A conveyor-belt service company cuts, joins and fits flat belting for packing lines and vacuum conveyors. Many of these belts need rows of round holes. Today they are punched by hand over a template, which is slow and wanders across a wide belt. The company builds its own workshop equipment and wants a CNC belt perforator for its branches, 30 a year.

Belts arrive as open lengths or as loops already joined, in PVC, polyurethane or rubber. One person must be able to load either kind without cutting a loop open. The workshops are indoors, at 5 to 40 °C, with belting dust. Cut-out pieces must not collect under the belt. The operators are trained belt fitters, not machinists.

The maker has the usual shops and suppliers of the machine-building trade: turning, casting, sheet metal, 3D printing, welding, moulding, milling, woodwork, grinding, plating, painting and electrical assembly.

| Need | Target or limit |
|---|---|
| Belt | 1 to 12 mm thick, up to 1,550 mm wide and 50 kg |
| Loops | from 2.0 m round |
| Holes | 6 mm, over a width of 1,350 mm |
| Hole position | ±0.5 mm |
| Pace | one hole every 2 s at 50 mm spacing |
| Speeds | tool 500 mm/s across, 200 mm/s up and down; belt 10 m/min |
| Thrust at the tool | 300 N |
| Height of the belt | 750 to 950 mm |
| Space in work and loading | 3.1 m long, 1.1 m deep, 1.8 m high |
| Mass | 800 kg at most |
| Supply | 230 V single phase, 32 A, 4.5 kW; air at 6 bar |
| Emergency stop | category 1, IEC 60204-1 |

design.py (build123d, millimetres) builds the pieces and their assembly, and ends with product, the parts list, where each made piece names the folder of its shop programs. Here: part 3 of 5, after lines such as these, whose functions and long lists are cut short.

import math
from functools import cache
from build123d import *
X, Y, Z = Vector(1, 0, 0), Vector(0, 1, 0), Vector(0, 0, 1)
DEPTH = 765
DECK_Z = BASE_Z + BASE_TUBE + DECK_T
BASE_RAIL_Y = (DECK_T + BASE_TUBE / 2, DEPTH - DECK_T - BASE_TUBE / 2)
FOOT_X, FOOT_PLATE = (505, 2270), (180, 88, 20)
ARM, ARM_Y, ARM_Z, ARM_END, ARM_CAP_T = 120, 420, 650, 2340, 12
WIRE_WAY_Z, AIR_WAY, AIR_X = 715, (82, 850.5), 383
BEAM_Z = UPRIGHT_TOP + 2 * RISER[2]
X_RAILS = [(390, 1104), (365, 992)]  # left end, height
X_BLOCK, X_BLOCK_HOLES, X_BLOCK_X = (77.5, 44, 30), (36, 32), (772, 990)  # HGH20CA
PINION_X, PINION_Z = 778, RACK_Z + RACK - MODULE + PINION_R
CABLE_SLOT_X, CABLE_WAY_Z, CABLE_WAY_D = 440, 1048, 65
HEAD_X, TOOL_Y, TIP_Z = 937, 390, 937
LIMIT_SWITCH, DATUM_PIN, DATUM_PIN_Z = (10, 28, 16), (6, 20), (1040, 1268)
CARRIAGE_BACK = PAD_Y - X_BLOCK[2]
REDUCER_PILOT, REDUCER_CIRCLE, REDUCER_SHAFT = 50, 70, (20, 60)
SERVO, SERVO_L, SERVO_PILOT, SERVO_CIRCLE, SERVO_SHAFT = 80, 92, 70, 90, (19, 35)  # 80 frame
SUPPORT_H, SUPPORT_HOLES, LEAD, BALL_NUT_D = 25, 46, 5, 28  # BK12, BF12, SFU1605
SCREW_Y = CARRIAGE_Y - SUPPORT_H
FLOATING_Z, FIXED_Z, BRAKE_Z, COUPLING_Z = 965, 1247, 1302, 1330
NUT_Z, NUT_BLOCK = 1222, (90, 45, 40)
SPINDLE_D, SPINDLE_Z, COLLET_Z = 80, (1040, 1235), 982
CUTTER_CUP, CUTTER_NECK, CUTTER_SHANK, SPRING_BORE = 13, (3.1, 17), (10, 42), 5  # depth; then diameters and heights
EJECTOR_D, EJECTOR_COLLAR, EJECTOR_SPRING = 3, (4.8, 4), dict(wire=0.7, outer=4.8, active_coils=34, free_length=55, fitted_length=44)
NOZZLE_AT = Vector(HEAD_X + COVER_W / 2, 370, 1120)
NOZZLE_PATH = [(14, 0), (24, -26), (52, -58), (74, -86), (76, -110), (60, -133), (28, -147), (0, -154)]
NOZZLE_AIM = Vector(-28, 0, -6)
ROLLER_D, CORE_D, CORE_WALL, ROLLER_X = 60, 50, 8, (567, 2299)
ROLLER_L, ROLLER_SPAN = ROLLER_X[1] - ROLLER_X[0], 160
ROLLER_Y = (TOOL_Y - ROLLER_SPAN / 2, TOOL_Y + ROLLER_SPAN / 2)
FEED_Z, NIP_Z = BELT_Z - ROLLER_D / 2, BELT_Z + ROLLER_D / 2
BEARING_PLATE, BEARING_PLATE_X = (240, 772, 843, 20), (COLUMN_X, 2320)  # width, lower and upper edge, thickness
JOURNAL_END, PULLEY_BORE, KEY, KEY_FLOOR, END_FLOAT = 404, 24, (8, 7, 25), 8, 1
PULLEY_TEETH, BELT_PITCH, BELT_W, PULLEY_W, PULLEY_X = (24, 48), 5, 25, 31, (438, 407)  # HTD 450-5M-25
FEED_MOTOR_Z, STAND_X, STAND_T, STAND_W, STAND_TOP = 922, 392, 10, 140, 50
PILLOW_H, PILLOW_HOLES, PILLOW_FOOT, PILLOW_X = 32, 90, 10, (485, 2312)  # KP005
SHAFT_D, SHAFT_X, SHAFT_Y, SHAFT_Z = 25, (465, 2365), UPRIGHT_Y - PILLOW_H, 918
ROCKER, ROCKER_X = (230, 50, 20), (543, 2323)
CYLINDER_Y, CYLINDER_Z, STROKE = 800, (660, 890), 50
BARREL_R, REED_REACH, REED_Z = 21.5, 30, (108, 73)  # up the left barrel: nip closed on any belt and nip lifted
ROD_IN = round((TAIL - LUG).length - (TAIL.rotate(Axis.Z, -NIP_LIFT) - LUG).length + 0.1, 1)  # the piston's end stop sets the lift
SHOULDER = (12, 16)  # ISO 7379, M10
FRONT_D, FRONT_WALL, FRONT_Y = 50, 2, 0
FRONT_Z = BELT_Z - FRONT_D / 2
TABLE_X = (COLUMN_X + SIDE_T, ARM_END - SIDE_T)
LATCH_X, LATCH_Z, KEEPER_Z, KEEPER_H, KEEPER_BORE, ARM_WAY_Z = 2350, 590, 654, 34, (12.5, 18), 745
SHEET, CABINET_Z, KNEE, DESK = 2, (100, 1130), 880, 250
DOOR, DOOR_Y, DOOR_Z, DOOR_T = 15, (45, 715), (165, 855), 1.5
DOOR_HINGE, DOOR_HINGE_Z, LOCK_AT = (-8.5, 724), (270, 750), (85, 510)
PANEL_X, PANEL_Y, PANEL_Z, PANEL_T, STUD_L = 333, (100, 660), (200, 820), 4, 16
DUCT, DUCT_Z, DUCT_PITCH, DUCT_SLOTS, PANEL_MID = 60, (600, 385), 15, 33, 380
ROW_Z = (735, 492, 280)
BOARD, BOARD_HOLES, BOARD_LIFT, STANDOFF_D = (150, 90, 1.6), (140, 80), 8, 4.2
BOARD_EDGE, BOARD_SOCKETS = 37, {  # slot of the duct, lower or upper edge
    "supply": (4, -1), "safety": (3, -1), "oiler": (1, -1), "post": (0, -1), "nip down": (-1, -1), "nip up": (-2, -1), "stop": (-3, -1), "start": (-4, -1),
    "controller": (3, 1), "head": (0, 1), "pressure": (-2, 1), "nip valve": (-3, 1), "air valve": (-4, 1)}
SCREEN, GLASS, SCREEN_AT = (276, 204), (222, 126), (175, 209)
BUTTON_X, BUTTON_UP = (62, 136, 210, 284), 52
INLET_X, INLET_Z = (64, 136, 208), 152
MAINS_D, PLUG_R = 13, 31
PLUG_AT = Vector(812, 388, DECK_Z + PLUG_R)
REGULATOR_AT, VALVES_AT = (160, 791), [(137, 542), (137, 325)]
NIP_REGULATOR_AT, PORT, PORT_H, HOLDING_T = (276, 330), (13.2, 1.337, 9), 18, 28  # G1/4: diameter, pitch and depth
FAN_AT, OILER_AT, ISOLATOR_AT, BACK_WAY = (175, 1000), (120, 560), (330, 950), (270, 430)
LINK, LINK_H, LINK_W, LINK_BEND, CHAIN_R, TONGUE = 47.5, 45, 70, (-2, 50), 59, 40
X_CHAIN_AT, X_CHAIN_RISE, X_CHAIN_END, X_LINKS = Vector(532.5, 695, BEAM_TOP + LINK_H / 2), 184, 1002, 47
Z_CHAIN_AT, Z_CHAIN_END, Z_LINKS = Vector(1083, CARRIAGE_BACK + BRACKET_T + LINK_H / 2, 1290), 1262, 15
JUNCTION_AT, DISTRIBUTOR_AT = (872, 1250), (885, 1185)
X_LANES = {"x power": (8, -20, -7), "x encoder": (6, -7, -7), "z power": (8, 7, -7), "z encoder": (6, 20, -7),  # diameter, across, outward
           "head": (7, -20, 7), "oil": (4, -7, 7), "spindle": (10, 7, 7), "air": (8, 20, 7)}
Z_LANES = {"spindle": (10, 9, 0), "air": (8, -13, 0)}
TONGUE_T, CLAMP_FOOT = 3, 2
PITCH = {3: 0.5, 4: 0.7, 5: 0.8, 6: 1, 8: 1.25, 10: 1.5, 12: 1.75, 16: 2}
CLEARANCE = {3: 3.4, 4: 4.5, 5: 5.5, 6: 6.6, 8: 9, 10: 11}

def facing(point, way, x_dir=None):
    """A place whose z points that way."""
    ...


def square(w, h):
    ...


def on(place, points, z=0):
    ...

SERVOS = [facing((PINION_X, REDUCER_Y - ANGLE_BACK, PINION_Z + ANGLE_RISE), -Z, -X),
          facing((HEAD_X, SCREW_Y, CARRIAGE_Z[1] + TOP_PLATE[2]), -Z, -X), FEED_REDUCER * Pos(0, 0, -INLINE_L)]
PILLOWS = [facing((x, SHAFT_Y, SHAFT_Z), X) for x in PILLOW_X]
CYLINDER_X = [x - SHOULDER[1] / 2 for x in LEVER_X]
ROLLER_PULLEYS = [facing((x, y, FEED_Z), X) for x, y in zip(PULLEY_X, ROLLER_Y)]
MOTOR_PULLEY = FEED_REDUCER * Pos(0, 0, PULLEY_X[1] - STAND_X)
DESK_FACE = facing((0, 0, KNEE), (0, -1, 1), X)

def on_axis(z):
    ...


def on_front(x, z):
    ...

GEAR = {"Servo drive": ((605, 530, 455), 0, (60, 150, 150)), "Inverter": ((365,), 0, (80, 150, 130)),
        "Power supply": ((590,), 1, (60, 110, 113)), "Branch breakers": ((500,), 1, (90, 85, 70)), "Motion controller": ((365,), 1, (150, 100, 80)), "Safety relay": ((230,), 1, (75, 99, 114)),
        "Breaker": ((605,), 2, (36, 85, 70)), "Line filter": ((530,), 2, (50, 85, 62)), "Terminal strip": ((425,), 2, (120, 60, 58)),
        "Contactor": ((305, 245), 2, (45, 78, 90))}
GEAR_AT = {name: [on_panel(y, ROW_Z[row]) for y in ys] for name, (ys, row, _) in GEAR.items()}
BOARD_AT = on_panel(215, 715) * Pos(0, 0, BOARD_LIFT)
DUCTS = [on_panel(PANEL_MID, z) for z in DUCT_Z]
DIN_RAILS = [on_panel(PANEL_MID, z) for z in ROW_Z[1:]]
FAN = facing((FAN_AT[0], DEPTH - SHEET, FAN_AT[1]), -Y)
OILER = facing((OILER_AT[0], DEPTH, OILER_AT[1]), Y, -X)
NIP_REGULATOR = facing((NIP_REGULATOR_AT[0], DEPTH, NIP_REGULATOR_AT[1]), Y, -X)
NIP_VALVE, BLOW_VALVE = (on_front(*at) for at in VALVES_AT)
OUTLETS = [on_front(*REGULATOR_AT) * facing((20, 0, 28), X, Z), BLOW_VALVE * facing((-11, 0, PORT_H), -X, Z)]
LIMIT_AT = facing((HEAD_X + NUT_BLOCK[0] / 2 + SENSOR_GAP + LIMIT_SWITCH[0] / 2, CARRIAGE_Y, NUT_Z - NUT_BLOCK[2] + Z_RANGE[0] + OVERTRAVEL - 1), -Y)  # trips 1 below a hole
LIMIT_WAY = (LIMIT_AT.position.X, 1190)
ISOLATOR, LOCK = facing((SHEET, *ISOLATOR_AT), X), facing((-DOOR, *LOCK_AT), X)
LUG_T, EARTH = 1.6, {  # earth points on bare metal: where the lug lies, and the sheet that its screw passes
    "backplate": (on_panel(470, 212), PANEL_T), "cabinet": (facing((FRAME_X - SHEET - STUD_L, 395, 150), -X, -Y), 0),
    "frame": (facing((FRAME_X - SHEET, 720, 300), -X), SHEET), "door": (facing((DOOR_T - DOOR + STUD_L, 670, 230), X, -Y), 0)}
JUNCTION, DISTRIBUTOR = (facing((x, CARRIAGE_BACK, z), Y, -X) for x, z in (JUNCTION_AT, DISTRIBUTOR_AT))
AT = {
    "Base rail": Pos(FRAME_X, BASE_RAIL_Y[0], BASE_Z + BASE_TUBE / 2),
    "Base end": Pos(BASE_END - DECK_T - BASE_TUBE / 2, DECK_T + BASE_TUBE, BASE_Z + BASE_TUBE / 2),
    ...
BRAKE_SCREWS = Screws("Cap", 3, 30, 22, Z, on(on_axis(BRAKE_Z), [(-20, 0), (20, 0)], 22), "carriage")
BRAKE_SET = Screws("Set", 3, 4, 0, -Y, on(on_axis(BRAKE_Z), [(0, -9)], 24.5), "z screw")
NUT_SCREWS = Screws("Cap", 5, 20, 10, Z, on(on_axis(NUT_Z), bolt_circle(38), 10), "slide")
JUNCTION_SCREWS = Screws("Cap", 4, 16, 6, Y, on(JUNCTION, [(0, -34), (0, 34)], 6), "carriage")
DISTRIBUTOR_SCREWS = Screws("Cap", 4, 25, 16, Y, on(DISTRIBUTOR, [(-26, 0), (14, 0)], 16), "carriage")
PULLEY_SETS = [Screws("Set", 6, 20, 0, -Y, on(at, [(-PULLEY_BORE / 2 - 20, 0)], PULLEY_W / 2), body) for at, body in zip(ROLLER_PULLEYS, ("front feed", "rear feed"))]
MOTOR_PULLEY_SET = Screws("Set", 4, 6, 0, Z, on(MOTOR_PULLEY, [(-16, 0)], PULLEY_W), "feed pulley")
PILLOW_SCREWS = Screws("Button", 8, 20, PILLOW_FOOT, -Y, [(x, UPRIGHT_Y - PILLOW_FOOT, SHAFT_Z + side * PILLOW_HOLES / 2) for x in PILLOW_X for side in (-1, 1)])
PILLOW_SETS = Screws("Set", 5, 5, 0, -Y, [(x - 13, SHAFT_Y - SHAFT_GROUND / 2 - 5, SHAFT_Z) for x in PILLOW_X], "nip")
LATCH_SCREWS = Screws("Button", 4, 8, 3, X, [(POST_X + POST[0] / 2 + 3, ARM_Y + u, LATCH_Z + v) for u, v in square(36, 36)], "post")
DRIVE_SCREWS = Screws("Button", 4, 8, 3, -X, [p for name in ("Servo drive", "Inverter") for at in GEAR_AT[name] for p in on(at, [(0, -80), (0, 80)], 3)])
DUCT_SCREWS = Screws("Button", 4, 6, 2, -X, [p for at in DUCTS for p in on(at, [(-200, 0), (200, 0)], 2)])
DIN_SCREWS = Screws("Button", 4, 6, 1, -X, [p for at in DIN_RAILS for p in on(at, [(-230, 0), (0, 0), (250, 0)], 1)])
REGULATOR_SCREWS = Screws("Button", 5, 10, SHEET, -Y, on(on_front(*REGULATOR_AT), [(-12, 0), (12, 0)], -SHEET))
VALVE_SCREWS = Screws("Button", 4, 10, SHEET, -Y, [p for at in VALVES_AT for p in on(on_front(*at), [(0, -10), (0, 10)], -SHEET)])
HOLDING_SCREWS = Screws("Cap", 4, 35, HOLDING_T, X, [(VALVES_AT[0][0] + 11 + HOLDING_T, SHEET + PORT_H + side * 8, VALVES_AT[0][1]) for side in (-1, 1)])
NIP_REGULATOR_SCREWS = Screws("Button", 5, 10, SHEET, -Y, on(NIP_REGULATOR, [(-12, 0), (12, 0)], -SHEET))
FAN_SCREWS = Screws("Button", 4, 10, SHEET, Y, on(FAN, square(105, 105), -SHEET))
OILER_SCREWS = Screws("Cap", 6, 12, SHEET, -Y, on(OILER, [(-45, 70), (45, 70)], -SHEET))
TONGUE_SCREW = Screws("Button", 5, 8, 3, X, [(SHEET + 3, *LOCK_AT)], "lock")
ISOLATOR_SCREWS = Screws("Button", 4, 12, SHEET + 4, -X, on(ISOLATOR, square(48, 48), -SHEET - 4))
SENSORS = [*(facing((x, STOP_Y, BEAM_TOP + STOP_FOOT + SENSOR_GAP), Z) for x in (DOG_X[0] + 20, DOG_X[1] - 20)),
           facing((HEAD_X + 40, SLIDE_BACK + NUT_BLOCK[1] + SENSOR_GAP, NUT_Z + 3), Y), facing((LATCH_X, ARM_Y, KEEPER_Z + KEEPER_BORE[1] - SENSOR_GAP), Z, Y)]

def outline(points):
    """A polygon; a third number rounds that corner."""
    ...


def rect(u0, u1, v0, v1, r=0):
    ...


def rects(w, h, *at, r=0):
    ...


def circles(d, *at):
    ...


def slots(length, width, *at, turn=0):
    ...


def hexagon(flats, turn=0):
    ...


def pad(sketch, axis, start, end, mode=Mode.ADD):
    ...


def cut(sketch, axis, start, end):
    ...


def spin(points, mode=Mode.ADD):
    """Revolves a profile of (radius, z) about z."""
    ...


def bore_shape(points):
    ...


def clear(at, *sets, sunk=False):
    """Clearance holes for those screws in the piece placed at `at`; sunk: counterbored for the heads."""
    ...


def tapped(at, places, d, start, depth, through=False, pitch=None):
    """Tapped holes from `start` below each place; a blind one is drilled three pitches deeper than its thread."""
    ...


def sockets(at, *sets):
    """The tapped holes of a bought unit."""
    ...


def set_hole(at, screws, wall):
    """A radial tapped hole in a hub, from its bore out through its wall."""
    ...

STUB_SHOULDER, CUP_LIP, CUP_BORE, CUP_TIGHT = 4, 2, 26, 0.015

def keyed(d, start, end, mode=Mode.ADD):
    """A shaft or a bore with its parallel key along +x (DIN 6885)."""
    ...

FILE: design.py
def make_ball_nut():
    with BuildPart() as part:
        spin([(8.03, -40), (BALL_NUT_D / 2, -40), (BALL_NUT_D / 2, 0), (24, 0), (24, 10), (8.03, 10)])
        cut(rects(60, 10, (0, -25), (0, 25)), "z", 0, 10)
        clear(on_axis(NUT_Z), NUT_SCREWS)
    return part.part


def screw_support(z, length, screws):
    with BuildPart() as part:
        pad(outline([(-30, SUPPORT_H), (-30, -9), (-17, -9), (-17, -18), (17, -18), (17, -9), (30, -9), (30, SUPPORT_H)]), "z", 0, length)
        cut(circles(19.1), "z", 0, length)
        clear(on_axis(z), screws)
    return part.part


def make_coupling():
    with BuildPart() as part:
        spin([(0, 23), (5, 23), (5, 0), (20, 0), (20, 17), (18.5, 17), (18.5, 33), (20, 33), (20, 50), (0, 50)])
        keyed(SERVO_SHAFT[0], 26, 50, Mode.SUBTRACT)
        cut(rect(-21, 0, -0.75, 0.75), "z", 0, 15)  # slits of its clamping hubs
        cut(rect(-21, 0, -0.75, 0.75), "z", 35, 50)
    return part.part


def make_brake():
    with BuildPart() as part:
        spin([(9.05, 0), (23.5, 0), (23.5, 14), (22.5, 14), (22.5, 18), (23.5, 18), (23.5, 22), (9.05, 22)])
        clear(on_axis(BRAKE_Z), BRAKE_SCREWS)
    return part.part


def make_brake_hub():
    with BuildPart() as part:
        spin([(5, 8), (9, 8), (9, 27.5), (5, 27.5)])
        set_hole(on_axis(BRAKE_Z), BRAKE_SET, 4)
    return part.part


SPINDLE_L, NOSE = SPINDLE_Z[1] - SPINDLE_Z[0], COLLET_Z - SPINDLE_Z[0]


def make_spindle():
    r = SPINDLE_D / 2
    with BuildPart() as part:
        spin([(15.05, -20), (26, -20), (28, -18), (28, 0), (r - 2, 0), (r, 2), (r, SPINDLE_L - 2), (r - 2, SPINDLE_L), (0, SPINDLE_L), (0, SPINDLE_L - 15), (15.05, SPINDLE_L - 15)])
        pad(circles(20, (22, 0)), "z", SPINDLE_L, SPINDLE_L + 17)  # four-pin plug
        cut(circles(Z_LANES["spindle"][0], (22, 0)), "z", SPINDLE_L, SPINDLE_L + 17)
        cut(slots(40, 4, (-4, 0), (-12, 0), (-20, 0), turn=90), "z", SPINDLE_L - 4, SPINDLE_L)  # fan grille
    return part.part


def make_spindle_rotor():
    with BuildPart() as part:
        spin([(10, NOSE + 8), (12.5, NOSE + 8), (12.5, -30), (15, -30), (15, SPINDLE_L - 17), (0, SPINDLE_L - 17), (0, NOSE + 36), (6.5, NOSE + 36), (6.5, NOSE + 33)])  # ER20, M25 x 1.5
    return part.part


def make_collet():
    with BuildPart() as part:
        spin([(CUTTER_SHANK[0] / 2, 4), (9.5, 4), (10, 8), (6.5, 33), (CUTTER_SHANK[0] / 2, 33)])
        cut(rects(30, 0.6), "z", 4, 28)
    return part.part


def make_collet_nut():
    with BuildPart() as part:
        spin([(6.5, 0), (14, 0), (17.5, 4), (17.5, 22), (12.5, 22), (12.5, 6), (10.5, 6), (10.5, 4), (6.5, 4)])
        cut(rects(6, 40, (-18, 0), (18, 0)), "z", 0, 10)
    return part.part


def make_air_nozzle():
    """Ball-jointed hose on an M12 bulkhead stud."""
    path = Spline(*[(u, 0, v) for u, v in NOZZLE_PATH], tangents=(Vector(0.3, 0, -1), NOZZLE_AIM))
    beads = [path @ (i / 14) for i in range(15)]
    with BuildPart() as part:
        pad(circles(12), "x", -12, 0)
        pad(hexagon(17), "x", 0, 9)
        for a, b in zip(beads, beads[1:]):
            with Locations(facing(a, b - a, Y)):
                add(bore_shape(((0, -7), (4.5, -7), (8, -2, 5), (8, 3, 5), (4.2, 9), (4.2, (b - a).length), (0, (b - a).length))))
    return part.part


def make_nozzle_tip():
    with BuildPart() as part:
        spin([(0, 0), (7.5, 0, 2), (7.5, 10, 4), (2, 27), (0.8, 27), (0.8, 12), (0, 12)])
    return part.part


def timing_pulley(teeth, tracks, bore, flange):
    r = teeth * BELT_PITCH / math.pi / 2 - 0.57
    grooves = [((r - 0.6) * math.cos(2 * math.pi * i / teeth), (r - 0.6) * math.sin(2 * math.pi * i / teeth)) for i in range(teeth)]
    with BuildPart() as part:
        pad(circles(2 * (r + flange)), "z", 0, tracks * PULLEY_W)
        for track in range(tracks):
            width = BELT_W + 1 if flange else PULLEY_W
            start = track * PULLEY_W + (PULLEY_W - width) / 2
            cut(circles(2 * r + 8) - circles(2 * r) + circles(3.1, *grooves), "z", start, start + width)
        keyed(bore, 0, tracks * PULLEY_W, Mode.SUBTRACT)
    return part.part


def make_motor_pulley():
    with BuildPart() as part:
        add(timing_pulley(PULLEY_TEETH[0], 2, REDUCER_SHAFT[0], 3))
        set_hole(MOTOR_PULLEY, MOTOR_PULLEY_SET, 13)
    return part.part


def make_roller_pulley():
    with BuildPart() as part:
        add(timing_pulley(PULLEY_TEETH[1], 1, PULLEY_BORE, 0))
        set_hole(ROLLER_PULLEYS[0], PULLEY_SETS[0], 26)
    return part.part


def make_timing_belt():
    small, large = (n * BELT_PITCH / math.pi / 2 - 0.57 for n in PULLEY_TEETH)
    far = Vector(-ROLLER_SPAN / 2, FEED_Z - FEED_MOTOR_Z)
    tilt = math.degrees(math.acos((small - large) / far.length))
    sides = [far.normalized().rotate(Axis.Z, turn) for turn in (tilt, -tilt)]
    with BuildPart() as part:
        for t, mode in ((1.8, Mode.ADD), (0, Mode.SUBTRACT)):
            runs = [sides[0] * (small + t), far + sides[0] * (large + t), far + sides[1] * (large + t), sides[1] * (small + t)]
            pad(outline([(p.X, p.Y) for p in runs]) + circles(2 * (small + t)) + circles(2 * (large + t), (far.X, far.Y)), "x", -BELT_W / 2, BELT_W / 2, mode)
    return part.part


def make_pillow_block():
    with BuildPart() as part:
        pad(rect(PILLOW_H - PILLOW_FOOT, PILLOW_H, -56, 56), "z", -10, 10)
        pad(circles(60), "z", -8, 8)
        pad(rect(0, PILLOW_H, -29, 29), "z", -8, 8)
        fillet(part.edges().filter_by(Axis.X).filter_by(lambda e: abs(e.center().Y) > 55), 8)
        cut(circles(35.1), "z", -16, 16)
        clear(PILLOWS[0], PILLOW_SCREWS)
    return part.part


def make_pillow_insert():
    with BuildPart() as part:
        spin([(SHAFT_D / 2, -17), (17.5, -17), (17.5, 9), (SHAFT_D / 2, 9)])
        set_hole(PILLOWS[0], PILLOW_SETS, 5)
    return part.part


CYLINDER_L, CYLINDER_FLOOR, PISTON = CYLINDER_Z[1] - CYLINDER_Z[0], 65, 12


def cylinder_eye(z, neck):
    pad(circles(26, (0, z)), "x", -7.5, 7.5)
    pad(rect(-9, 9, *sorted((z, neck))), "x", -7.5, 7.5)
    cut(circles(SHOULDER[0], (0, z)), "x", -8, 8)


def make_cylinder_barrel():
    """Bore 40; origin in the rear eye."""
    roof = CYLINDER_FLOOR + STROKE + PISTON
    with BuildPart() as part:
        spin([(0, 25), (23, 25), (23, 60), (BARREL_R, 60), (BARREL_R, 130), (23, 130), (23, 160), (8.05, 160), (8.05, roof), (20.05, roof), (20.05, CYLINDER_FLOOR), (0, CYLINDER_FLOOR)])
        cylinder_eye(0, 26)
        pad(rects(12, 12, (0, 45), (0, 145), r=3), "y", 20, 35)  # tee fittings with throttles
    return part.part


def make_cylinder_rod():
    low = CYLINDER_FLOOR + ROD_IN
    with BuildPart() as part:
        spin([(0, low), (20, low), (20, low + PISTON), (8, low + PISTON), (8, CYLINDER_L - 22), (0, CYLINDER_L - 22)])
        cylinder_eye(CYLINDER_L, CYLINDER_L - 24)
    return part.part


def make_reed_switch():
    with BuildPart() as part:
        pad(rect(-REED_REACH, -BARREL_R, -4, 4), "z", -12, 12)
    return part.part


def make_switch_band():
    with BuildPart() as part:
        for t, mode in ((0.5, Mode.ADD), (0, Mode.SUBTRACT)):
            corner = Vector(-REED_REACH - t, 4 + t)
            touch = corner.normalized().rotate(Axis.Z, -math.degrees(math.acos((BARREL_R + t) / corner.length))) * (BARREL_R + t)
            pad(outline([(corner.X, corner.Y), (corner.X, -corner.Y), (touch.X, -touch.Y), (touch.X, touch.Y)]) + circles(2 * (BARREL_R + t)), "z", -3, 3, mode)
    return part.part


def make_clamp_lever():
    with BuildPart() as part:
        spin([(0, 0), (3.4, 0), (4, 0.6), (4, 25), (7, 25), (9.5, 50), (9.5, 68, 4), (0, 68)])
        pad(outline([(0, 55), (48, 74, 2), (46, 81, 2), (0, 66)]), "y", -5, 5)
    return part.part


def make_latch():
    with BuildPart() as part:
        pad(rects(48, 48, r=3), "x", -10, -7)
        pad(rect(-8, 8, -9, 9, 2), "z", -42, 40)
        cut(circles(10.1), "z", -42, 40)
        cut(rect(-3.1, 3.1, -10, 20), "x", 0, 9)
        clear(AT["Latch"], LATCH_SCREWS)
    return part.part


def latch_handle():
    return outline([(0, 10), (13, 10, 2), (15, -33), (18, -72), (24, -72), (23, -33), (22, 20, 8), (0, 20)])


def make_latch_bolt():
    with BuildPart() as part:
        spin([(0, -20), (5, -20), (5, 75), (3.5, 78), (0, 78)])
        pad(latch_handle(), "y", -3, 3)
    return part.part


def make_latch_grip():
    with BuildPart() as part:
        pad(outline([(13.5, -33), (17, -78, 3), (26, -78, 3), (24.5, -33)]), "y", -5, 5)
        cut(latch_handle(), "y", -3, 3)
    return part.part


def chain_link(tongue=0):
    """Outer cheeks round its own pivot, inner cheeks round the next one; tongue: a mounting foot at one end."""
    half, r = LINK_W / 2, LINK_H / 2
    with BuildPart() as part:
        pad(circles(LINK_H) + rect(0, LINK - r - 0.5, -r, r), "y", half - 3, half)
        pad(circles(LINK_H, (LINK, 0)) + rect(r + 0.5, LINK, -r, r), "y", half - 6.5, half - 3.2)
        pad(rect(r + 0.5, LINK - r - 0.5, -r, r), "y", half - 4, half - 2)
        cut(circles(12), "y", half - 3, half)
        cut(circles(12.2, (LINK, 0)), "y", half - 6.5, half - 3)
        mirror(about=Plane.XZ)
        for z in (-r, r - 3):
            pad(rect(12, LINK - 12, z, z + 3), "y", 6.8 - half, half - 6.8)
            pad(rect(r + 0.5, LINK - 12, z, z + 3), "y", 6 - half, half - 6)
        if tongue:
            root = LINK * (tongue > 0)
            pad(rect(*sorted((LINK / 2, root + tongue * (TONGUE + 10))), 6.8 - half, half - 6.8), "z", -r, TONGUE_T - r)
            cut(circles(CLEARANCE[5], *[(root + tongue * TONGUE, side * 18) for side in (-1, 1)]), "z", -r, TONGUE_T - r)
    return part.part


def cable_clamp(lanes, across, up):
    """Strain relief on the tongue of a chain's end, which points along +x."""
    floor = TONGUE_T - LINK_H / 2
    with BuildPart() as part:
        pad(rect(8, TONGUE + 8, -27, 27, 2), "z", floor, floor + CLAMP_FOOT)
        pad(rect(-27, 27, floor + CLAMP_FOOT, 16), "x", 10, 18)
        for d, y, z in lanes.values():
            cut(circles(d, (across * y, up * z)), "x", 10, 18)
        cut(circles(CLEARANCE[5], (TONGUE, -18), (TONGUE, 18)), "z", floor, floor + CLAMP_FOOT)
    return part.part


def make_chain_pivot():
    half = LINK_W / 2
    with BuildPart() as part:
        spin([(0, half - 6.5), (6, half - 6.5), (6, half), (8.5, half), (7, half + 1.2), (0, half + 1.2)])
    return part.part


def switchgear(name):
    """A unit on the backplate: terminals above and below, and a mounting plate or a clip for a 35 mm rail (EN 60715)."""
    _, row, (w, h, depth) = GEAR[name]
    with BuildPart() as part:
        if row:
            pad(rects(w, h), "z", 7.5, min(depth, 58))
            for side in (-1, 1):
                pad(outline([(side * u, v) for u, v in ((17.55, 7.5), (17.55, 6.45), (17, 6.45), (17.8, 4), (19, 4), (19, 7.5))]), "x", -w / 2 + 4, w / 2 - 4)
        else:
            pad(rects(w, h + 22, r=3), "z", 0, 3)
            pad(rects(w, h), "z", 3, 58)
            cut(rects(8, h, (-w / 2, 0)) & rects(w, h - 30), "z", 8, 50)  # heat sink
            clear(GEAR_AT[name][0], DRIVE_SCREWS)
        if depth > 60:
            pad(rects(w, h - 30, r=2), "z", 58, depth - 3)
            pad(rects(0.6 * w, 0.25 * h, (0, 0.1 * h), r=1), "z", depth - 3, depth)  # display or handle
        cut(circles(5, *[(DUCT_PITCH * k, side * (h / 2 - 8)) for k in range(-int(w / 2 - 3) // DUCT_PITCH + 1, int(w / 2 - 3) // DUCT_PITCH + 1) for side in (-1, 1)]), "z", 54, 58)  # terminal screws
    return part.part


def make_din_rail():
    half = [(12.5, 1), (12.5, 7.5), (17.5, 7.5), (17.5, 6.5), (13.5, 6.5), (13.5, 0)]
    with BuildPart() as part:
        pad(outline(half + [(-u, v) for u, v in half[::-1]]), "x", -260, 260)
        clear(DIN_RAILS[0], DIN_SCREWS)
    return part.part


def make_wiring_duct():
    half = DUCT_SLOTS * DUCT_PITCH / 2 + 2
    with BuildPart() as part:
        pad(rect(-DUCT / 2, DUCT / 2, 0, DUCT), "x", -half, half)
        cut(rect(2 - DUCT / 2, DUCT / 2 - 2, 2, DUCT), "x", -half, half)
        cut(rects(11, DUCT, *[(DUCT_PITCH * (k - DUCT_SLOTS // 2), DUCT / 2 + 6) for k in range(DUCT_SLOTS)]), "y", -DUCT, DUCT)
        clear(DUCTS[0], DUCT_SCREWS)
    return part.part


def grommet(d, wall=SHEET):
    with BuildPart() as part:
        spin([(d / 2 - 3, -2), (d / 2 + 2, -2), (d / 2 + 2, 0), (d / 2, 0), (d / 2, wall), (d / 2 + 2, wall), (d / 2 + 2, wall + 2), (d / 2 - 3, wall + 2)])
    return part.part


def make_toothed_washer():
    with BuildPart() as part:
        pad(circles(11) - circles(6.4), "z", 1, LUG_T)
        with PolarLocations(5.5, 12):
            Box(2.4, 0.8, 4, mode=Mode.SUBTRACT)
    return part.part


def make_weld_standoff():
    with BuildPart() as part:
        spin([(3, 0), (6, 0), (6, STUD_L - 2), (10, STUD_L - 2), (10, STUD_L), (3, STUD_L)])
    return part.part


def make_earth_lug():
    with BuildPart() as part:
        pad(circles(11) + rect(-3, 3, 0, 10) - circles(6.4), "z", 0, 1)
        pad(rect(-3, 3, 0, 6), "y", 8, 16)
    return part.part


def make_screen():
    w, h = SCREEN
    with BuildPart() as part:
        pad(rects(w, h, r=6), "z", 0, 7)
        chamfer(part.edges().group_by(Axis.Z)[-1], 2)
        cut(rects(GLASS[0] + 2, GLASS[1] + 2), "z", 5, 7)
        pad(rects(w - 17, h - 17, r=3), "z", -38, 0)
        cut(rects(16, 8, *square(160, h - 17)), "z", -22, -16)  # pockets for its clips
    return part.part


def make_screen_glass():
    with BuildPart() as part:
        pad(rects(*GLASS), "z", 5, 6.5)
    return part.part


def make_screen_clip():
    with BuildPart() as part:
        pad(outline([(-4, -22), (12, -22), (12, -SHEET), (6, -SHEET), (6, -16), (-4, -16)]), "x", -8, 8)
    return part.part


def make_button_bezel():
    with BuildPart() as part:
        spin([(0, -18), (11, -18), (11, 1), (14.5, 1), (14.5, 8), (13, 10), (10.5, 10), (10.5, 3), (0, 3)])
    return part.part


def make_button_cap():
    with BuildPart() as part:
        spin([(0, 3), (10.5, 3), (10.5, 10), (12, 10), (12, 14, 2), (0, 15)])
    return part.part


def make_mushroom():
    with BuildPart() as part:
        spin([(0, 3), (10.5, 3), (10.5, 18), (18, 18), (18, 28, 4), (0, 31)])
    return part.part


def make_contact_block():
    with BuildPart() as part:
        pad(rects(30, 40, r=2), "z", -50, -SHEET)
        cut(circles(22), "z", -20, -SHEET)
    return part.part


def make_legend_plate():
    with BuildPart() as part:
        pad(rect(-16, 16, -34, 15, 2) - circles(22.3), "z", 0, 1)
        pad(rect(-16, 16, -34, -17, 2) - rect(-13, 13, -31, -20), "z", 1, 2.5)
    return part.part


def bulkhead(thread, flats, stand, bore):
    """A gland or a push-in fitting: hexagon and cap outside, thread through the sheet."""
    with BuildPart() as part:
        pad(hexagon(flats), "z", 0, 6)
        spin([(0, -16), (thread / 2, -16), (thread / 2, 6), (flats / 2 - 1, 6), (flats / 2 - 1, stand, 3), (0, stand)])
        cut(circles(bore), "z", -16, stand)
    return part.part


def port(at, outlet):
    """The G1/4 outlet of the unit placed at `at`."""
    tapped(at, [outlet], PORT[0], 0, PORT[2] + 1.5, True, PORT[1])


def make_filter_regulator():
    with BuildPart() as part:
        pad(rects(40, 30), "z", 0, 8)
        pad(rects(40, 40, r=4), "z", 8, 48)
        pad(circles(32, (0, 28)), "y", -100, 48)  # bowl and knob
        pad(circles(36), "z", 48, 66)  # gauge with pressure switch
        sockets(on_front(*REGULATOR_AT), REGULATOR_SCREWS)
        port(on_front(*REGULATOR_AT), OUTLETS[0])
    return part.part


TEE = (24, 20)


def valve(*ends):
    with BuildPart() as part:
        pad(rect(-11, 11, -30, 30, 1), "z", 0, 35)
        for end in ends:
            pad(rect(-11, 11, *sorted((end * 30, end * 62)), 4), "z", 3, 45)  # coil and plug
        pad(circles(12, (0, PORT_H)), "x", 11, TEE[0])
        pad(circles(14, (TEE[0], PORT_H)), "y", -TEE[1], TEE[1])  # tee fitting in its supply port
        sockets(NIP_VALVE, VALVE_SCREWS)
    return part.part


def make_solenoid_valve():
    with BuildPart() as part:
        add(valve(1))
        port(BLOW_VALVE, OUTLETS[1])
    return part.part


def make_nip_valve():
    with BuildPart() as part:
        add(valve(-1, 1))
        sockets(NIP_VALVE, HOLDING_SCREWS)
    return part.part


def make_holding_valve():  # lies over both outlets of the nip valve
    with BuildPart() as part:
        pad(rect(-24, 24, 3, 33, 2), "x", -11 - HOLDING_T, -11)
        clear(NIP_VALVE, HOLDING_SCREWS)
    return part.part


def inline_unit(side, length):
    """A square body on a G1/4 nipple; the air runs along z."""
    with BuildPart() as part:
        pad(circles(PORT[0]), "z", -PORT[2], 0)
        pad(hexagon(17), "z", 0, 5)
        pad(rects(side, side, r=3), "z", 5, length)
    return part.part


DUMP_L, BLOW_L = 45, 33


def make_dump_valve():
    with BuildPart() as part:
        add(inline_unit(32, DUMP_L))
        pad(rects(22, 30, (0, 25), r=4), "y", -52, -16)  # coil and plug
        pad(circles(14, (0, 25)), "y", 16, 44)  # silencer
    return part.part


def make_blow_regulator():
    with BuildPart() as part:
        add(inline_unit(26, BLOW_L))
        pad(circles(22, (0, 19)), "x", 13, 48)  # knob
    return part.part


def make_nip_regulator():
    with BuildPart() as part:
        pad(rects(40, 30), "z", 0, 8)
        pad(rects(40, 40, r=4), "z", 8, 48)
        pad(circles(32, (0, 28)), "x", 0, 62)  # knob
        pad(circles(36), "z", 48, 62)  # gauge
        sockets(NIP_REGULATOR, NIP_REGULATOR_SCREWS)
    return part.part


def make_fan():
    with BuildPart() as part:
        pad(rects(120, 120, r=6) - circles(116), "z", 0, 25)
        pad(circles(42), "z", 0, 23)
        pad(rects(118, 4) + rects(4, 118), "z", 0, 3)
        with PolarLocations(37, 7):
            with Locations(Pos(0, 0, 14) * Rot(35, 0, 0)):
                Box(38, 26, 1.2)
        sockets(FAN, FAN_SCREWS)
    return part.part


def make_lubricator():
    with BuildPart() as part:
        pad(rect(-65, 65, 20, 90, 5), "z", 0, 105)
        pad(rect(-60, 60, 5, 100, 15), "y", -100, 20)  # tank
        sockets(OILER, OILER_SCREWS)
    return part.part


def make_isolator():
    with BuildPart() as part:
        pad(rects(60, 60, r=3), "z", 0, 55)
        sockets(ISOLATOR, ISOLATOR_SCREWS)
    return part.part


def make_isolator_handle():
    with BuildPart() as part:
        pad(rects(64, 64, r=5), "z", -SHEET - 4, -SHEET)
        pad(circles(44), "z", -SHEET - 14, -SHEET - 4)
        pad(slots(46, 12, turn=90), "z", -SHEET - 32, -SHEET - 14)
        pad(circles(8), "z", -SHEET, 0)
        clear(ISOLATOR, ISOLATOR_SCREWS)
    return part.part


def make_junction_box():
    with BuildPart() as part:
        pad(rects(30, 80, r=4), "z", 0, 6)
        pad(rects(30, 56, r=2), "z", 6, 18)
        clear(JUNCTION, JUNCTION_SCREWS)
    return part.part


def make_oil_distributor():
    with BuildPart() as part:
        pad(rects(64, 18), "z", 0, 16)
        clear(DISTRIBUTOR, DISTRIBUTOR_SCREWS)
    return part.part


def make_hinge_pin_half():
    with BuildPart() as part:
        spin([(0, -44), (8, -36, 4), (8, 0), (4, 0), (4, 25), (0, 25)])
        pad(rect(0, -DOOR_HINGE[0], -4, 4), "z", -34, 0)
    return part.part


def make_hinge_socket_half():
    with BuildPart() as part:
        spin([(4.05, 0), (8, 0), (8, 36, 4), (0, 44), (0, 27), (4.05, 27)])
        pad(rect(-3, 5, DOOR_Y[1] - DOOR_HINGE[1], -5), "z", 0, 34)
    return part.part


def make_lock_housing():
    with BuildPart() as part:
        spin([(5.05, -10), (9, -10), (13, 0), (9.5, 0), (9.5, 16), (5.05, 16)])
    return part.part


def make_lock_cam():
    with BuildPart() as part:
        pad(circles(10), "z", -2, DOOR + SHEET)
        pad(circles(3) + rects(8, 1.5), "z", -9, -2)  # takes a double-bit key
        pad(rects(7, 7), "z", DOOR + SHEET, DOOR + SHEET + 3)
        tapped(LOCK, TONGUE_SCREW.places, 5, 0, 10, True)
    return part.part


def make_lock_tongue():
    with BuildPart() as part:
        pad(rect(-36, 9, -9, 9, 4) - rects(7, 7), "z", DOOR + SHEET, DOOR + SHEET + 3)
    return part.part


def make_mains_plug():  # IEC 60309
    with BuildPart() as part:
        spin([(0, 26), (20, 26), (28, 42), (PLUG_R, 48), (28, 50), (28, 60), (PLUG_R, 62), (PLUG_R, 76), (28.5, 76), (28.5, 118), (25, 118), (25, 78), (0, 78)])
        pad(circles(6, (11, 6), (-11, 6), (0, -12.5)), "z", 78, 116)
    return part.part


def make_plug_nut():
    with BuildPart() as part:
        spin([(0, 0), (12, 0), (16, 10), (16, 26), (0, 26)])
    return part.part


def make_loose_strip():
    with BuildPart() as part:
        pad(rect(0, 1545, -45, 45, 12), "z", 0, 14)
    return part.part


# ================================================================ cable chains
class Chain:
    """A chain that starts along the x of its frame and turns back toward z, `rise` further up."""

    def __init__(self, name, frame, links, rise, end, ends, first, settling):
        self.frame, self.links, self.rise, self.end, self.first, self.settling = frame, links, rise, end, first, settling
        self.bodies = [ends[0], *(f"{name} link {i}" for i in range(1, links - 1)), ends[1]]
        pins, self.angles = self.lie(0)
        self.places = [frame * Pos(u, 0, w) * Rot(0, -a, 0) for (u, w), a in zip(pins, self.angles)]

    def track(self, s):
        bend, straight = math.pi * CHAIN_R / 2, self.rise - 2 * CHAIN_R
        turn = (min(max(s, 0), bend) + min(max(s - bend - straight, 0), bend)) / CHAIN_R
        return CHAIN_R * math.sin(turn) + min(s, 0) - max(s - 2 * bend - straight, 0), CHAIN_R * (1 - math.cos(turn)) + min(max(s - bend, 0), straight)

    @cache
    def lie(self, moved):
        """Its pivots and the slopes of its links, with the free end moved that far."""
        def solve(miss, low, high):
            for _ in range(26):
                low, high = ((low + high) / 2, high) if miss((low + high) / 2) < 0 else (low, (low + high) / 2)
            return low

        def walk(run):
            steps = [-run]
            for _ in range(self.links):
                here = self.track(steps[-1])
                steps.append(solve(lambda s: math.dist(self.track(s), here) - LINK, steps[-1] + LINK, steps[-1] + LINK + 2))
            return [(self.track(s)[0] + run, self.track(s)[1]) for s in steps]

        pins = walk(solve(lambda run: walk(run)[-1][0] - self.end - moved, 0, self.links * LINK))
        return pins, [abs(math.degrees(math.atan2(b[1] - a[1], b[0] - a[0]))) for a, b in zip(pins, pins[1:])]

    def joints(self):
        axis = list(-self.frame.y_axis.direction)
        bends = [b - a for a, b in zip(self.angles, self.angles[1:])]
        return [{"name": self.bodies[i], "type": "hinge", "on": self.bodies[i - 1], "moves": self.bodies[i], "at": list(self.places[i].position), "axis": axis,
                 "range": [LINK_BEND[0] * (i > 1) - bends[i - 1], LINK_BEND[1] - bends[i - 1]], "limp": True} for i in range(1, self.links - 1)]

    def loop(self):
        return {"between": self.bodies[-2:], "at": list(self.places[-1].position), "axis": list(self.frame.y_axis.direction)}

    def rolled(self, moved):
        change = [new - old for new, old in zip(self.lie(moved + 0.6)[1], self.angles)]
        return {self.bodies[i]: round(change[i] - change[i - 1], 3) for i in range(1, self.links - 1) if i not in self.settling}

    def copies(self, i):
        """The link i and its two pivots; the first link has none."""
        number, before = self.first
        if i == 0:
            return [f"Chain start-{number}"]
        link = f"Chain end-{number}" if i == self.links - 1 else f"Chain link-{before + i}"
        return [link] + [f"Chain pivot-{2 * (before + number - 1 + i) - k}" for k in (1, 0)]

    def lane(self, y, z):
        return [[body, list((at * Pos(LINK / 2, y, z)).position), list(at.x_axis.direction)] for body, at in zip(self.bodies, self.places)]

# ================================================================ cables
def laid(body, bend, *points):
    """Points and directions along straight runs whose corners are rounded."""
    p = [Vector(q) for q in points]
    ways = [(b - a).normalized() for a, b in zip(p, p[1:])]
    need = [0] + [bend * math.tan(math.radians(a.get_angle(b)) / 2) for a, b in zip(ways, ways[1:])] + [0]
    through = [(p[0], ways[0])]
    for i in range(1, len(p) - 1):
        room = min((p[k + 1] - p[k]).length / (need[k] + need[k + 1] + 1e-9) for k in (i - 1, i))
        back = need[i] * min(1, room)
        through += [(p[i] - ways[i - 1] * back, ways[i - 1]), (p[i] + ways[i] * back, ways[i])]
    through.append((p[-1], ways[-1]))
    return [[body, list(q), list(way)] for k, (q, way) in enumerate(through) if k == 0 or (q - through[k - 1][0]).length > 1]


def curved(*points, body="frame"):
    """A free loop of cable through these points."""
    p = [Vector(q) for q in points]
    return [[body, list(q), list((p[min(i + 1, len(p) - 1)] - p[max(i - 1, 0)]).normalized())] for i, q in enumerate(p)]


def spiral(spine, r, turns, across):
    """Six points a turn round the spine."""
    places = [spine ^ (i / 6 / turns) for i in range(6 * turns + 1)]
    return [at.position + (side := at.z_axis.direction.cross(across).normalized()) * r * math.sin(i * math.pi / 3) - side.cross(at.z_axis.direction) * r * math.cos(i * math.pi / 3)
            for i, at in enumerate(places)]


class Wiring:
    """Leads on the backplate: out of a terminal, through a slot of the duct, along it in a lane of their own."""
    REAR, FRONT = 668, 96

    def __init__(self):
        self.cables, self.lanes = [], 0

    def add(self, d, colour, through):
        self.cables.append({"d": d, "finish": f"{colour} rubber", "through": through})

    def lane(self):
        self.lanes += 1
        return PANEL_X - 13 - 8 * (self.lanes % 6), (-14, -5, 5, 14)[self.lanes // 6 % 4]

    @staticmethod
    def leave(terminal, x, lift):
        """From a terminal (unit, copy, slot, upper or lower side) to the middle of its duct."""
        name, copy, slot, side = terminal
        if name == "Board":
            y, z = BOARD_AT.position.Y + DUCT_PITCH * slot, BOARD_AT.position.Z + side * BOARD_EDGE
            face, high = BOARD_AT.position.X - BOARD[2], 34 + 6 * side
            return [(face, y, z), (face - high, y, z), (face - high, y, 655), (x, y, 635), (x, y, DUCT_Z[0] + lift)]
        ys, row, (_, h, _) = GEAR[name]
        y, duct = ys[copy] + DUCT_PITCH * slot, DUCT_Z[row + (side < 0) - 1]
        return [(x, y, ROW_Z[row] + side * h / 2), (x, y, duct + lift)]

    def link(self, d, colour, start, end):
        x, lift = self.lane()
        a, b = self.leave(start, x, lift), self.leave(end, x, lift)
        y = self.REAR + lift if a[-1][1] + b[-1][1] > 2 * PANEL_MID else self.FRONT + lift
        across = [] if a[-1][2] == b[-1][2] else [(x, y, a[-1][2]), (x, y, b[-1][2])]
        self.add(d, colour, laid("frame", 3 * d, *a, *across, *b[::-1]))

    def out(self, d, start, y, *points):
        """To the end of the duct at y, up or down to the height of the first point, and on."""
        x, lift = self.lane()
        a = self.leave(start, x, lift)
        return laid("frame", 3 * d + 1, *a, (x, y, a[-1][2]), (x, y, points[0][2]), *points)


def wiring(x_chain, z_chain):
    w, cx, cy, cz = Wiring(), *X_CHAIN_AT
    up, down, front, rear = 1, -1, Wiring.FRONT, Wiring.REAR
    top, board = cz + X_CHAIN_RISE, {name: ("Board", 0, *socket) for name, socket in BOARD_SOCKETS.items()}

    # mains lead with its spare turns on the deck, and the coiled air hose
    coil = [(755 + (128 + 2.2 * i) * math.sin(a), 238 - (150 - 0.9 * i) * math.cos(a), DECK_Z + 7 + 0.9 * i) for i in range(19) for a in [math.radians(45 * i + 90)]]
    plug = (PLUG_AT.X, PLUG_AT.Y, PLUG_AT.Z)
    inside = laid("frame", 40, (45, ISOLATOR_AT[0] + 30, 965), (45, 730, 965), (45, 730, INLET_Z), (INLET_X[0], 300, INLET_Z), (INLET_X[0], 60, INLET_Z), (INLET_X[0], -24, INLET_Z))
    w.add(MAINS_D, "black", inside + curved((INLET_X[0], -24, INLET_Z), (80, -62, 140), (115, -72, 103), (165, -70, 92), (235, -60, 100), (315, -50, 146), (430, -35, 214), (535, -5, 252),
                                       (590, 55, 232), (660, 82, 212), (770, 85, 211), *coil[:-1], (735, 372, 232), (plug[0] - 40, *plug[1:]), plug)[1:])
    spine = Spline((272, -45, 142), (390, -52, 140), (490, -55, 200), (582, -2, 246), (612, 130, 244), (615, 310, 242))
    helix = spiral(spine, 27, 14, Z)
    w.add(8, "#f0401e", laid("frame", 0, (INLET_X[2], 10, INLET_Z), (INLET_X[2], -16, INLET_Z)) + curved((INLET_X[2], -16, INLET_Z), (218, -42, 142), (242, -48, 122), *helix)[1:])

    # 230 V on the backplate
    w.add(10, "black", laid("frame", 30, (45, ISOLATOR_AT[0] + 30, 935), (45, 700, 935), (300, 742, 935), (300, 742, 180), (300, 605, 180), (300, 605, ROW_Z[2] - GEAR["Breaker"][2][1] / 2)))
    for start, end in [(("Breaker", 0, 0, up), ("Line filter", 0, 1, up)), (("Line filter", 0, -1, up), ("Terminal strip", 0, 3, up)), (("Terminal strip", 0, -3, up), ("Contactor", 0, 1, up)),
                       (("Contactor", 0, 0, up), ("Contactor", 1, 1, up)), (("Contactor", 1, 0, up), ("Terminal strip", 0, -2, up)),
                       (("Terminal strip", 0, 0, up), ("Branch breakers", 0, 0, down)), (("Terminal strip", 0, 2, up), ("Branch breakers", 0, 2, down))]:
        w.link(10, "black", start, end)
    for slot, (d, load) in zip(range(2, -3, -1), [(6, ("Power supply", 0, 1, down)), *((7, ("Servo drive", i, 1, down)) for i in range(3)), (8, ("Inverter", 0, 2, down))]):
        w.link(d, "black", ("Branch breakers", 0, slot, up), load)

    # protective earth: from the supply to the earth blocks, and from there to each lug
    block, lug = ROW_Z[2] - GEAR["Terminal strip"][2][1] / 2, {name: on(at, [(0, 16)], 3)[0] for name, (at, _) in EARTH.items()}
    earth = lambda *points: laid("frame", 13, *points, (*points[-1][:2], block))
    w.add(4, "green", earth((30, ISOLATOR_AT[0] + 30, 926), (30, 700, 926), (288, 750, 926), (288, 750, 168), (288, 455, 168)))
    w.add(4, "green", earth(lug["backplate"], lug["backplate"] + 4 * Z, (PANEL_X - 20, lug["backplate"].Y, block - 6)))
    w.add(4, "green", earth(lug["cabinet"], lug["cabinet"] + 8 * Z, (PANEL_X - 20, lug["cabinet"].Y, 195)))
    w.add(4, "green", earth(lug["frame"], lug["frame"] - 20 * Z, (PANEL_X - 13, lug["frame"].Y, 185), (PANEL_X - 13, 440, 185)))
    w.add(4, "green", [["door", list(lug["door"]), [0, 0, -1]]] + curved((22, 665, 196), (55, 655, 225), (90, 640, 205), (105, 620, 140)) + earth((130, 590, 118), (288, 410, 118)))

    # 24 V, stop circuit and field bus
    for start, end in [(("Power supply", 0, 1, up), ("Motion controller", 0, 4, up)), (("Power supply", 0, 0, up), ("Safety relay", 0, 1, up)), (("Power supply", 0, -1, up), board["supply"]),
                       (("Safety relay", 0, 1, down), ("Contactor", 0, -1, up)), (("Safety relay", 0, -1, down), ("Contactor", 1, -1, up)), (("Safety relay", 0, 0, up), board["safety"]),
                       (("Safety relay", 0, 2, down), ("Contactor", 0, -1, up)), (("Contactor", 0, -1, up), ("Contactor", 1, -1, up))]:
        w.link(4, "blue", start, end)
    stop_chain = [("Safety relay", 0, 2, up), ("Inverter", 0, 1, down), *(("Servo drive", i, 0, down) for i in (2, 1, 0))]
    for start, end in zip(stop_chain, stop_chain[1:]):
        w.link(5, "yellow", start, end)
    for i in range(3):
        w.link(4, "grey", ("Motion controller", 0, 3 - i, up), ("Servo drive", i, 0, down))
    w.link(4, "grey", ("Motion controller", 0, -4, up), ("Inverter", 0, 0, down))
    w.link(6, "grey", ("Motion controller", 0, -3, up), board["controller"])

    # desk, fan, valves, lubricator and post switch
    def desk(x, v, depth):
        return on(DESK_FACE, [(x, v)], -depth - 45) + on(DESK_FACE, [(x, v)], -depth)

    w.add(5, "grey", w.out(5, ("Motion controller", 0, -2, up), front, (240, 190, 880), *desk(200, SCREEN_AT[1], 38)))
    w.add(4, "blue", w.out(4, ("Power supply", 0, -1, down), front, (260, 200, 870), *desk(230, SCREEN_AT[1], 38)))
    for x, terminal in zip(BUTTON_X, (board["start"], ("Safety relay", 0, -1, up), ("Safety relay", 0, 0, down), board["stop"])):
        w.add(4, "grey", w.out(4, terminal, front - 8, (x, 130, 800), *desk(x, BUTTON_UP, 50)))
    w.add(4, "blue", w.out(4, ("Power supply", 0, 0, down), rear + 50, (262, DEPTH - 14, FAN_AT[1]), (FAN_AT[0] + 60, DEPTH - 14, FAN_AT[1])))
    (rx, rz), (vx, nip), (_, blow) = REGULATOR_AT, *VALVES_AT
    for terminal, x, z, depth in [(board["pressure"], rx, rz, 66), (("Safety relay", 0, -2, up), rx - 45, rz + 38, 39), (board["air valve"], vx, blow + 46, 45),
                                  *((board["nip valve"], vx, nip + end * 46, 45) for end in (-1, 1))]:
        w.add(4, "grey", w.out(4, terminal, front + 8, (x, 110, z - 22), (x, 95, z), (x, SHEET + depth, z)))
    bx, bz = BACK_WAY
    w.add(5, "grey", w.out(5, board["oiler"], rear + 20, (bx, 720, bz + 9), (bx, 810, bz + 9), (bx, 810, OILER_AT[1] + 55), (OILER_AT[0] + 65, 810, OILER_AT[1] + 55)))
    for name, height, (u, v), y in zip(("nip down", "nip up"), REED_Z, ((10, 4), (-4, -10)), (812, 820)):
        x, z = CYLINDER_X[0] - REED_REACH, CYLINDER_Z[0] + height - 8
        w.add(4, "grey", w.out(4, board[name], rear + 28, (bx + u, 720, bz + v), (bx + u, y, bz + v), (390, y, bz + 60), (390, y, z - 30), (x - 45, CYLINDER_Y, z))
              + [["left barrel", [x, CYLINDER_Y, z], [1, 0, 0]]])
    switch = on(SENSORS[3], [(0, 0)], 50)[0]
    w.add(4, "grey", laid(
        "frame", 13, *Wiring.leave(board["post"], PANEL_X - 13, 20), (PANEL_X - 13, rear + 8, DUCT_Z[0] + 20), (PANEL_X + 11, rear + 8, WIRE_WAY_Z - 30),
        (PANEL_X + 9, 620, WIRE_WAY_Z), (PANEL_X + 9, ARM_Y, WIRE_WAY_Z), (2100, ARM_Y, WIRE_WAY_Z), (2250, ARM_Y, ARM_WAY_Z), (switch.X, ARM_Y, ARM_WAY_Z), switch))

    # feed motor
    for d, slot, side in ((8, -1, 1), (6, 0, -1)):
        plug = on(SERVOS[2], [(side * 13, SERVO / 2 + 8)], 2 - SERVO_L)[0]
        w.add(d, "black", w.out(d, ("Servo drive", 2, slot, down), rear - 8, (160, rear - 8, plug.Z), (160, plug.Y, plug.Z), plug))

    # through the beam and the long chain to the head
    def to_beam(y, z):
        return [(CABLE_SLOT_X - z, cy + y, CABLE_WAY_Z + z), (CABLE_SLOT_X - z, cy + y, cz + z), (cx, cy + y, cz + z)]

    def to_head(d, terminal, y, z, *points):
        return w.out(d, terminal, cy + y, *to_beam(y, z)) + x_chain.lane(y, z) + laid("carriage", 3 * d + 1, (X_CHAIN_END - 20, cy + y, top - z), *points)

    for kind, slot, side in (("power", -1, 1), ("encoder", 0, -1)):
        (d, y, z), plug = X_LANES[f"x {kind}"], on(SERVOS[0], [(-side * 13, SERVO / 2 + 8)], 2 - SERVO_L)[0]
        w.add(d, "black", to_head(d, ("Servo drive", 0, slot, down), y, z, (820 - y, cy + y, top - z), (PINION_X + 34 + side * 4, 570, top - 5), (PINION_X + side * 4, plug.Y, 1290), (plug.X, plug.Y, 1260), plug))
        (d, y, z), plug = X_LANES[f"z {kind}"], on(SERVOS[1], [(side * 13, SERVO / 2 + 11)], 18 - SERVO_L)[0]
        w.add(d, "black", to_head(d, ("Servo drive", 1, slot, down), y, z, (902 - y, cy + y, top - z), (902 - y, 635, 1365), (plug.X, plug.Y, 1412), plug))
    w.add(3, "black", curved(*spiral(Spline((PINION_X, 543, 1272), (PINION_X + 7, 548, 1296), (PINION_X + 32, 572, top - 9), (PINION_X + 41, 610, top - 2)), 11, 6, X), body="carriage"))  # spiral wrap
    (d, y, z), (jx, jz), jy = X_LANES["head"], JUNCTION_AT, CARRIAGE_BACK + 18
    w.add(d, "grey", to_head(d, board["head"], y, z, (jx, cy + y, top - z), (jx, cy + y, jz + 15), (jx, jy, jz + 15)))
    zx, zy, zz = Z_CHAIN_AT
    (d, y, z), x, run_y = X_LANES["spindle"], zx - Z_LANES["spindle"][1], zy - 2 * CHAIN_R
    w.add(d, "grey", to_head(d, ("Inverter", 0, -2, down), y, z, (905, cy + y, top - z), (905, cy + y, 1205), (990, 640, 1192), (x, zy, 1192), (x, zy, zz)) + z_chain.lane(*Z_LANES["spindle"][1:])
          + laid("slide", 31, (x, run_y, Z_CHAIN_END - 10), (x, run_y, 1210), (995, 470, 1210), (995, 445, 1315), (HEAD_X + 22, TOOL_Y, 1315), (HEAD_X + 22, TOOL_Y, SPINDLE_Z[1])))
    for at, z in zip(SENSORS[:2], (jz - 4, jz - 16)):
        x, y, start = on(at, [(0, 0)], 50)[0]
        w.add(4, "grey", laid("carriage", 13, (x, y, start), (x, y, z), (min(x + 45, 838), jy - 8, z), (jx - 15, jy - 8, z)))
    x, y, z = on(SENSORS[2], [(0, 0)], 50)[0]
    w.add(4, "grey", laid("carriage", 13, (x, y, z), (x, y + 20, z), (jx, y + 20, jz - 16), (jx, jy, jz - 16)))
    (x, z), (_, y, start) = LIMIT_WAY, on(LIMIT_AT, [(0, 0)], LIMIT_SWITCH[2] / 2)[0]
    w.add(3, "grey", laid("carriage", 10, (x, y, start), (x, y, z), (x, jy - 6, z), (940, jy - 8, z + 14), (910, jy - 8, jz - 16), (jx + 15, jy - 8, jz - 16)))
    w.add(4, "blue", laid("carriage", 13, (HEAD_X - 23.5, SCREW_Y, BRAKE_Z + 8), (830, SCREW_Y, BRAKE_Z + 8), (830, jy - 8, BRAKE_Z + 8), (830, jy - 8, jz + 16), (jx - 15, jy - 8, jz + 16)))

    # air and oil
    air = lambda *points: w.add(8, "#f0401e", laid("frame", 25, *points))
    air((INLET_X[2], 16, INLET_Z), (INLET_X[2], 50, INLET_Z), (INLET_X[2], 50, 700), (215, 30, rz), (rx + 20, 30, rz))
    air((rx - 20 - DUMP_L, 30, rz), (55, 30, rz), (55, 20, nip + 140), (vx - TEE[0], 20, nip + 80), (vx - TEE[0], 20, nip + TEE[1]))
    air((vx - TEE[0], 20, nip - TEE[1]), (vx - TEE[0], 20, blow + TEE[1]))
    air((rx, 30, rz - 100), (rx, 30, 650), (rx + 5, 70, 600), (rx + 5, 85, INLET_Z), (INLET_X[1], 55, INLET_Z), (INLET_X[1], 16, INLET_Z))  # the filter's drain
    ports = [(CYLINDER_Y + 35, CYLINDER_Z[0] + z) for z in (45, 145)]
    left, right = CYLINDER_X
    gap_y, gap_z = AIR_WAY
    plate, (nx, ny, nz) = vx + 11 + HOLDING_T, on(NIP_REGULATOR, [(0, 0)], 28)[0]
    w.add(8, "#f0401e", laid("frame", 25, (plate, 20, nip + 12), (318, 20, nip + 12), (318, 40, 780), (318, gap_y, gap_z), (AIR_X, gap_y, gap_z), (AIR_X, 280, gap_z), (AIR_X - 13, 330, gap_z),
                             (AIR_X - 13, 445, gap_z), (AIR_X, 490, gap_z), (AIR_X, 558, gap_z), (545, 558, gap_z), (545, 880, gap_z), (left + 12, 880, ports[1][1] + 12)) + [["left barrel", [left, *ports[1]], [0, -1, 0]]])
    air((plate, 20, nip - 12), (205, 20, nip - 12), (205, 90, bz - 8), (205, 690, bz - 8), (nx, 720, bz - 8), (nx, ny, bz - 8), (nx, ny, nz + 20))
    w.add(8, "#f0401e", laid("frame", 25, (nx, ny, nz - 20), (nx, ny, nz - 70), (400, 875, nz - 70), (left, 875, nz + 70), (left, 875, ports[0][1] - 35)) + [["left barrel", [left, *ports[0]], [0, -1, 0]]])
    for k, (y, z) in enumerate(ports):
        reach, high = 60 - 15 * k, BEAM_Z + 70 - 12 * k
        w.add(6, "#f0401e", [["left barrel", [left - 6, y - 6, z], [-1, 0, 0]]] + laid(
            "frame", 20, (left - reach, y - 6, z + 35), (left - reach, y - 6, high), (left + 40, DEPTH + 4, high), (right - 140, DEPTH + 4, high),
            (right - reach, y - 6, high), (right - reach, y - 6, z + 35)) + [["right barrel", [right - 6, y - 6, z], [1, 0, 0]]])
    (d, y, z), x = X_LANES["air"], zx - Z_LANES["air"][1]
    w.add(d, "#f0401e", laid("frame", 25, (vx + 11 + BLOW_L, 20, blow), (210, 20, blow), (210, 100, blow), (180, 200, blow), (180, cy + y, blow), (180, cy + y, CABLE_WAY_Z - 150), (260, cy + y, CABLE_WAY_Z + z), *to_beam(y, z))
          + x_chain.lane(y, z) + laid("carriage", 25, (X_CHAIN_END - 20, cy + y, top - z), (890, cy + y, top - z), (890, cy + y, 1192), (1000, 650, 1180), (x, zy, 1180), (x, zy, zz))
          + z_chain.lane(*Z_LANES["air"][1:]) + laid("slide", 24, (x, run_y, Z_CHAIN_END - 10), (x, run_y, 1192), (1002, 468, 1192), (1002, NOZZLE_AT.Y, 1192), (1002, NOZZLE_AT.Y, NOZZLE_AT.Z), NOZZLE_AT - X * 12))
    (d, y, z), (dx, dz) = X_LANES["oil"], DISTRIBUTOR_AT
    w.add(d, "white", laid("frame", 13, (OILER_AT[0] + 65, 835, OILER_AT[1] + 35), (bx - 11, 835, OILER_AT[1] + 35), (bx - 11, 835, bz), (bx - 11, 735, bz), (bx - 11, 735, 900), (bx - 11, cy + y, CABLE_WAY_Z + z), *to_beam(y, z))
          + x_chain.lane(y, z) + laid("carriage", 13, (X_CHAIN_END - 20, cy + y, top - z), (dx + 8, cy + y, top - z), (dx + 8, cy + y, dz), (dx + 8, CARRIAGE_BACK + 16, dz)))
    for side, block in zip((-1, 1), X_BLOCK_X):
        y, z = CARRIAGE_BACK + 6, X_RAILS[0][1]
        w.add(4, "white", laid("carriage", 13, (dx + side * 12, y, dz - 9), (dx + side * 12, y, z), (block - side * X_BLOCK[0] / 2, y, z)))
        y, z = CARRIAGE_BACK + 3, X_RAILS[1][1]
        w.add(4, "white", laid("carriage", 13, (dx + side * 4, y, dz - 9), (dx + side * 4, y, z), (block - side * X_BLOCK[0] / 2, y, z)))
    return w.cables


def copies(name, *numbers):
    return [f"{name}-{n}" for n in numbers]


def every(name, count, first=1):
    return copies(name, *range(first, first + count))


def names(*sets):
    return [name for s in sets for name in s.names]


def put(names, way, travel=150):
    return {"put": [names] if isinstance(names, str) else names, "from": list(way), "travel": travel}


def lead(names, *moves):
    return {"put": [names] if isinstance(names, str) else names, "path": [list(move) for move in moves]}


def drive(*sets):
    return [put(s.names, s.way, s.length + 5) for s in sets]


def threads(at, *sets, first=None):
    """The tapped holes of a bought unit that these screws go into."""
    return [{"male": False, "d": s.d, "pitch": PITCH[s.d], "from": list((at.inverse() * p * Pos(0, 0, -s.grip)).position),
             "to": list((at.inverse() * p * Pos(0, 0, -s.length - (0 if s.kind == "Set" else 1.5))).position)} for s in sets for p in s.places[:first]]


def thread(male, d, pitch, start, end, axis=Z):
    return [{"male": male, "d": d, "pitch": pitch, "from": list(axis * start), "to": list(axis * end)}]


def outlet(at, mouth):
    return [{"male": False, "d": PORT[0], "pitch": PORT[1], "from": list((at.inverse() * mouth).position), "to": list((at.inverse() * mouth * Pos(0, 0, -PORT[2] - 1.5)).position)}]


def made(name, material, finish, **more):
    return {name: {"folder": name.lower().replace(" ", "_"), "material": material, "finish": finish, **more}}


def bought(name, what, finish, material=None, grams=None, **more):
    return {name: {"bought": what, "finish": finish, **({"material": material, "grams": grams} if material else {}), **more}}


def hinge(name, on, at, axis, span=None, moves=None, **more):
    return {"name": name, "type": "hinge", "on": on, "moves": moves or name, "at": list(at), "axis": list(axis), **({"range": list(span)} if span else {}), **more}


def slide(name, on, at, axis, span, moves=None, **more):
    return {**hinge(name, on, at, axis, span, moves, **more), "type": "slide"}


if __name__ == "__main__":
    x_chain = Chain("x", Pos(X_CHAIN_AT), X_LINKS, X_CHAIN_RISE, X_CHAIN_END - X_CHAIN_AT.X, ("frame", "carriage"), (1, 0), (27, 40))
    z_chain = Chain("z", facing(Z_CHAIN_AT, -Y, Z), Z_LINKS, 2 * CHAIN_R, Z_CHAIN_END - Z_CHAIN_AT.Z, ("carriage", "slide"), (2, X_LINKS - 2), (5, 8))
    chains, over = (x_chain, z_chain), Rot(180, 0, 0)
    lower, upper = ([facing((ROLLER_X[0], y, z), X) for y in ROLLER_Y] for z in (FEED_Z, NIP_Z))
    drive_ends = [facing((ROLLER_X[0], y, FEED_Z), -X) for y in ROLLER_Y]
    feed_bearings = [facing((x, y, FEED_Z), X) for y in ROLLER_Y for x in BEARING_PLATE_X]
    nip_bearings = [facing((x, y, NIP_Z), way) for y in ROLLER_Y for x, way in zip(ROCKER_X, (-X, X))]
    stubs = [facing((x, FRONT_Y, FRONT_Z), way) for x, way in zip(TABLE_X, (X, -X))]
    front_bearings = [at * Pos(0, 0, STUB_SHOULDER) for at in stubs]
    feet = [Pos(x, y, 0) for x in FOOT_X for y in BASE_RAIL_Y]
    cylinders = [Pos(x, CYLINDER_Y, CYLINDER_Z[0]) for x in CYLINDER_X]
    spindle_at, collet_at = Pos(HEAD_X, TOOL_Y, SPINDLE_Z[0]), Pos(HEAD_X, TOOL_Y, COLLET_Z)
    ejector_seat = TIP_Z + CUTTER_NECK[1] + EJECTOR_COLLAR[1]
